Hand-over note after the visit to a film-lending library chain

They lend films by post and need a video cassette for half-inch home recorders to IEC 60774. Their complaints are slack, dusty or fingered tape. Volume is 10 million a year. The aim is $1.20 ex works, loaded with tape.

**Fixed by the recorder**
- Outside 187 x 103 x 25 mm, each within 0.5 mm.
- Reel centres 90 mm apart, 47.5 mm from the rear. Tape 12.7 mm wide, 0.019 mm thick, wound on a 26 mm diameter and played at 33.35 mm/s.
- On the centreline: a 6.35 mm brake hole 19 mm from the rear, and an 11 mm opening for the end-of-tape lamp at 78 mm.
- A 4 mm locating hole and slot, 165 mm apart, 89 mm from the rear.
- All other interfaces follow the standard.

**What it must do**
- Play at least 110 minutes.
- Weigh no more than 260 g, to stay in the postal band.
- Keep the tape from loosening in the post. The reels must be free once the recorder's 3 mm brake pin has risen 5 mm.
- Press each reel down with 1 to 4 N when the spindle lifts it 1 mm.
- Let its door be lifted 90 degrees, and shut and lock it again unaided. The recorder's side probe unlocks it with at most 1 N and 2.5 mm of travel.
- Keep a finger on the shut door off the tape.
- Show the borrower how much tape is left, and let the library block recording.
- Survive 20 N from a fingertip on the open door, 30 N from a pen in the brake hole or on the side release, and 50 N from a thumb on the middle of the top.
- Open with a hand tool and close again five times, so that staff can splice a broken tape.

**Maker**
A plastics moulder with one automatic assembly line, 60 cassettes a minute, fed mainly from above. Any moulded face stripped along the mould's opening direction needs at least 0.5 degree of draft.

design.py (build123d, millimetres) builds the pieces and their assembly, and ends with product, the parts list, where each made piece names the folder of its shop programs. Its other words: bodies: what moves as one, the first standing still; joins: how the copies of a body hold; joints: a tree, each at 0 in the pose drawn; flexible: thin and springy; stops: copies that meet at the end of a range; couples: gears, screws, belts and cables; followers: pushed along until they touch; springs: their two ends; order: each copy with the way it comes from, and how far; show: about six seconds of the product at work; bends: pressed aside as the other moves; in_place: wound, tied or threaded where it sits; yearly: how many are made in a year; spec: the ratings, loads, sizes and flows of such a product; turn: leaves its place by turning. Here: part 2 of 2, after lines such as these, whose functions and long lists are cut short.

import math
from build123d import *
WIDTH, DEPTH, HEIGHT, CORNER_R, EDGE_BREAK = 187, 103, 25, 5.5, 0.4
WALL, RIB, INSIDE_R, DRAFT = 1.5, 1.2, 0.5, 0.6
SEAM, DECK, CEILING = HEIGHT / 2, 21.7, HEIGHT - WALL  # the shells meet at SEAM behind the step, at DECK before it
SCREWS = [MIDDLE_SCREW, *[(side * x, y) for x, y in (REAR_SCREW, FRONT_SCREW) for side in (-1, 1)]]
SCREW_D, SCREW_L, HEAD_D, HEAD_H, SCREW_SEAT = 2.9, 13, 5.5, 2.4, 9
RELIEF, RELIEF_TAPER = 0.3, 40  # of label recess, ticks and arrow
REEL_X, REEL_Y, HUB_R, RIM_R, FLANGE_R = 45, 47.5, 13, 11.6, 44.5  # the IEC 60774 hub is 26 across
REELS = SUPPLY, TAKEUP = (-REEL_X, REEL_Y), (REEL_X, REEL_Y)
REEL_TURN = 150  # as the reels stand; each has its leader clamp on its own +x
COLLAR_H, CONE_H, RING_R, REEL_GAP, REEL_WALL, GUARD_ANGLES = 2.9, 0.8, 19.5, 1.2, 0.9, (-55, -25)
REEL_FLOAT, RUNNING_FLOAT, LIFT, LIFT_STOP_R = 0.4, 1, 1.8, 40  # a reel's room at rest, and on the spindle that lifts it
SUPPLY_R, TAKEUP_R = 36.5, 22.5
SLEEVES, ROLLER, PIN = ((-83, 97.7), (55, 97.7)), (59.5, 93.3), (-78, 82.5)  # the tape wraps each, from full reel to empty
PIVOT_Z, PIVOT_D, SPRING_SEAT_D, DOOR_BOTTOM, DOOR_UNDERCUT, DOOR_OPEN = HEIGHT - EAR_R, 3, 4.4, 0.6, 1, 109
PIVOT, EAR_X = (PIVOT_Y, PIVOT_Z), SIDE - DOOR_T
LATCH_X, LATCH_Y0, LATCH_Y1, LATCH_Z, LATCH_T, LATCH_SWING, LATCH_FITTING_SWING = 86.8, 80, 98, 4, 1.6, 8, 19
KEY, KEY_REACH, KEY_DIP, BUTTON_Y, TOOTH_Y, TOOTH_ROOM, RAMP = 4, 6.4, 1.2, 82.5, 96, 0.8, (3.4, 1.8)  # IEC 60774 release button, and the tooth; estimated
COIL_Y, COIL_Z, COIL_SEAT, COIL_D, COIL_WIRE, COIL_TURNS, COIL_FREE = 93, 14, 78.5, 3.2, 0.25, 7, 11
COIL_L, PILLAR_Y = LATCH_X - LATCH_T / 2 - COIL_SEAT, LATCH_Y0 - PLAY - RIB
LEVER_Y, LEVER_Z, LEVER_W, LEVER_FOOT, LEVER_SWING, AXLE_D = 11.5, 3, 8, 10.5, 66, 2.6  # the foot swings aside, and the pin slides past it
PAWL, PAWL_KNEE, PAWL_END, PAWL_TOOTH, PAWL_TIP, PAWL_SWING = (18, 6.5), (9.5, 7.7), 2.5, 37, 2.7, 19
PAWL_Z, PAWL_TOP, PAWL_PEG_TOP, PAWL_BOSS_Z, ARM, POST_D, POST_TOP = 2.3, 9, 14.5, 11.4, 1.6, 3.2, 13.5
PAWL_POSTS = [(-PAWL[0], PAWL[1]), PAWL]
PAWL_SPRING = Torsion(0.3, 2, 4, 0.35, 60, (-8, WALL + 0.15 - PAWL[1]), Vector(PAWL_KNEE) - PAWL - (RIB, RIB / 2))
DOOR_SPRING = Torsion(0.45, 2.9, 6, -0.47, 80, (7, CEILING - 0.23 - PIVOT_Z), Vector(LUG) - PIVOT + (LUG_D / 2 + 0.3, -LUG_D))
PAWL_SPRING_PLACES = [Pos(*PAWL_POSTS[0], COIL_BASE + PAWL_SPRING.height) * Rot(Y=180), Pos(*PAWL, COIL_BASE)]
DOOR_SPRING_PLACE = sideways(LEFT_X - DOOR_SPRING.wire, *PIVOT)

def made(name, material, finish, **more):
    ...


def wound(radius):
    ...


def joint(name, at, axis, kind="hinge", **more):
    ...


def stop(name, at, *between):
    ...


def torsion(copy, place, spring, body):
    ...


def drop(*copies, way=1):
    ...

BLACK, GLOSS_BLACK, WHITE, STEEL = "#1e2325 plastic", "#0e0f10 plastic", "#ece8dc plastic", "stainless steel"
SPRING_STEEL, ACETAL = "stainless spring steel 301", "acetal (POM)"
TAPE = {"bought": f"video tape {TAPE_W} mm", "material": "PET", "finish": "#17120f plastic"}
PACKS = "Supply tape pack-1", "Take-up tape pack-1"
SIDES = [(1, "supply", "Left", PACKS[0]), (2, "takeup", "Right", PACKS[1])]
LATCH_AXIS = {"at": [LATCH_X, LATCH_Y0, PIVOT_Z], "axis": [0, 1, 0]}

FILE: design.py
product = {
    "name": "Video cassette",
    "yearly": 10_000_000,

    "pieces": {
        **made("Lower shell", "HIPS", BLACK), **made("Upper shell", "HIPS", BLACK, set=True), **made("Door", "ABS", GLOSS_BLACK),
        **made("Window", "PS", "clear"),
        **made("Label", "card", "#d3c8c6 card"),  # self-adhesive paper
        **made("Hub", "ABS", WHITE), **made("Upper flange", "SAN", "clear"),
        **made("Wear button", ACETAL, WHITE), **made("Leader clamp", ACETAL, WHITE, flexible=True),
        **made("Leaf spring", SPRING_STEEL, STEEL, flexible=True),
        **made("Left pawl", ACETAL, WHITE), **made("Right pawl", ACETAL, WHITE), **made("Release lever", ACETAL, BLACK),
        **made("Pawl spring", SPRING_STEEL, STEEL, flexible=True), **made("Door spring", SPRING_STEEL, STEEL, flexible=True),
        **made("Door latch", ACETAL, BLACK),
        **made("Latch spring", SPRING_STEEL, STEEL),
        **made("Guide sleeve", "stainless steel 304", STEEL), **made("Supply pin", "stainless steel 304", STEEL), **made("Roller", ACETAL, WHITE),
        **made("Pressure flap", "PET", BLACK, flexible=True),  # graphite-coated, and bent aside by the pin, but drawn flat
        # Packs and run are one tape; the clear leader spliced to each end and led round its clamp is not drawn
        "Supply tape pack": wound(SUPPLY_R), "Take-up tape pack": wound(TAKEUP_R), "Tape": {**TAPE, "flexible": True},
        "Screw": {"bought": f"TAPPING {SCREW_D}x{SCREW_L}"},
    },
    "bodies": {
        "frame": ["Lower shell-1", "Upper shell-1"], "door": ["Door-1"], "latch": ["Door latch-1"], "release": ["Release lever-1"],
        "Left pawl": ["Left pawl-1"], "Right pawl": ["Right pawl-1"], "roller": ["Roller-1"],
        **{reel: [f"Hub-{n}", f"Leader clamp-{n}", f"Wear button-{n}", f"Upper flange-{n}", pack] for n, reel, _, pack in SIDES},
    },

    "joins": [  # the welds are ultrasonic; sleeves and wear buttons are only shut in, and may turn
        *[join for n, _, _, pack in SIDES for join in (
            [f"Window-{n}", "Upper shell-1", "weld"], [f"Upper flange-{n}", f"Hub-{n}", "weld"], [f"Leader clamp-{n}", f"Hub-{n}", "snap"],
            [pack, f"Hub-{n}", "linked"])],
        ["Label-1", "Upper shell-1", "glue"], ["Upper shell-1", "Leaf spring-1", "stake"], ["Door-1", "Upper shell-1", "snap"],
        ["Pressure flap-1", "Lower shell-1", "glue"], ["Supply pin-1", "Lower shell-1", "press"],
    ],
    "joints": [
        joint("latch", **LATCH_AXIS, range=[0, LATCH_SWING]),
        joint("door", [0, *PIVOT], [1, 0, 0], range=[0, DOOR_OPEN], after={"latch": LATCH_SWING}),
        joint("release", [0, LEVER_Y, LEVER_Z], [1, 0, 0], range=[0, LEVER_SWING]),
        joint("Left pawl", [*PAWL_POSTS[0], PAWL_Z], [0, 0, -1], range=[0, PAWL_SWING]),
        joint("Right pawl", [*PAWL, PAWL_Z], [0, 0, 1], range=[0, PAWL_SWING]),
        # Lifted, the reels run on the recorder's spindles, not in the shell; braked, they still ratchet the way that tightens the tape
        *[joint(reel, [*REELS[n - 1], WALL], [0, 0, 1], "turn-slide", range={"slide": [0, LIFT]}, after={"release": LEVER_SWING},
                holds_by=["Leaf spring-1", f"Wear button-{n}"]) for n, reel, _, _ in SIDES],
        joint("roller", [*ROLLER, SEAM], [0, 0, 1]),
    ],
    "stops": [
        stop("latch", 0, "Door latch-1", "Lower shell-1"), stop("latch", LATCH_SWING, "Door latch-1", "Upper shell-1"),
        stop("door", 0, "Door-1", "Upper shell-1"), stop("door", DOOR_OPEN, "Door-1", "Upper shell-1"),
        stop("release", 0, "Release lever-1", "Lower shell-1"), stop("release", LEVER_SWING, "Release lever-1", "Upper shell-1"),
        *[stop(f"{side} pawl", PAWL_SWING, f"{side} pawl-1", "Lower shell-1") for _, _, side, _ in SIDES],
        *[stop(f"{reel}.slide", 0, f"Hub-{n}", "Lower shell-1") for n, reel, _, _ in SIDES],
        *[stop(f"{reel}.slide", LIFT, f"Upper flange-{n}", "Upper shell-1") for n, reel, _, _ in SIDES],
    ],
    "followers": [{"joint": f"{side} pawl", "between": [f"{side} pawl-1", f"Hub-{n}", "Release lever-1"], "toward": -1} for n, _, side, _ in SIDES],
    # The tape is no closed belt: it runs out after some 1470 turns of each reel, and their ratio goes from 0.32 to 3.1 on the way
    "couples": [
        {"follows": "supply.turn", "drive": "takeup.turn", "between": PACKS, "belt": "Tape-1"},
        {"follows": "roller", "drive": "takeup.turn", "between": ["Roller-1", PACKS[1]], "belt": "Tape-1", "crossed": True},
    ],
    "bends": [["Leaf spring-1", "Wear button-1"], ["Leaf spring-1", "Wear button-2"]],
    "springs": [
        *[torsion(f"Pawl spring-{n}", PAWL_SPRING_PLACES[n - 1], PAWL_SPRING, f"{side} pawl") for n, _, side, _ in SIDES],
        torsion("Door spring-1", DOOR_SPRING_PLACE, DOOR_SPRING, "door"),
        {"copy": "Latch spring-1", "from": ["frame", [COIL_SEAT, COIL_Y, COIL_Z]], "to": ["latch", [COIL_SEAT + COIL_L, COIL_Y, COIL_Z]]},
    ],
    "order": [
        *[{"group": reel, "steps": [{"put": [f"Hub-{n}"]}, drop(f"Wear button-{n}"), drop(f"Upper flange-{n}"),
                                    {"put": [f"Leader clamp-{n}"], "path": [Vector(RING_R - HUB_R, 0).rotate(Axis.Z, REEL_TURN + 180 * n), [0, 0, 30]]}]}
          for n, reel, _, _ in SIDES],
        {"group": "door", "steps": [{"put": ["Door-1"]}, {"put": ["Door spring-1"], "from": [1, 0, 0], "travel": 8}]},
        {"group": "latch", "steps": [{"put": ["Door latch-1"]}, {"put": ["Latch spring-1"], "from": [-1, 0, 0], "travel": 10}]},
        # The long pivot enters its lug first; then the right ear is sprung out by 1.2 mm and its pivot snaps in
        {"group": "top", "steps": [{"put": ["Upper shell-1"]}, drop("Window-1", "Window-2"), drop("Leaf spring-1", way=-1),
                                   {"put": ["@door"], "from": [0, 1, 0], "travel": 30}]},
        # The flap is stuck on while sleeve and tape are still out of the way, its free end held off the pin
        {"put": ["Lower shell-1"]}, drop("Supply pin-1"), drop("Pressure flap-1"),
        drop("Release lever-1"), drop("Left pawl-1", "Right pawl-1"), drop("Pawl spring-1", "Pawl spring-2"),
        drop("Guide sleeve-1", "Guide sleeve-2", "Roller-1"),
        {**drop("@latch"), "turn": {**LATCH_AXIS, "angle": LATCH_FITTING_SWING}},
        # The reels go in with one leader clamped to both; the line splices and winds the tape into the closed shell
        drop("@supply"), drop("@takeup"), {"put": PACKS, "in_place": "wound"}, {"put": ["Tape-1"], "in_place": "threaded"},
        drop("@top"), drop(*[f"Screw-{n + 1}" for n in range(len(SCREWS))], way=-1), drop("Label-1"),
    ],
    "show": [
        {"move": {"latch": LATCH_SWING}, "seconds": 0.3}, {"move": {"door": 90}, "seconds": 0.9},
        {"move": {"release": LEVER_SWING}, "seconds": 0.3}, {"move": {"supply.slide": 0.8, "takeup.slide": 0.8}, "seconds": 0.3},
        {"move": {"takeup.turn": -582}, "seconds": 3.2, "steady": True},
        {"move": {"supply.slide": 0, "takeup.slide": 0, "release": 0}, "seconds": 0.3},
        {"move": {"door": 0}, "seconds": 0.7}, {"move": {"latch": 0}, "seconds": 0.2},
    ],
    "spec": {
        "size": [WIDTH, DEPTH, HEIGHT], "grams": 230,
        "loads": [  # a fingertip on the door, a pen on the brake's lever and the latch's button, a thumb on the label
            {"joint": "door", "newtons": 20}, {"joint": "release", "newtons": 30},
            {"on": "Door latch-1", "newtons": 30, "way": [-1, 0, 0], "at": [LATCH_X + KEY_REACH, BUTTON_Y, LATCH_Z + KEY / 2]},
            {"on": "Upper shell-1", "newtons": 50, "way": [0, 0, -1], "at": [0, REEL_Y, HEIGHT - RELIEF]}],
    },
}
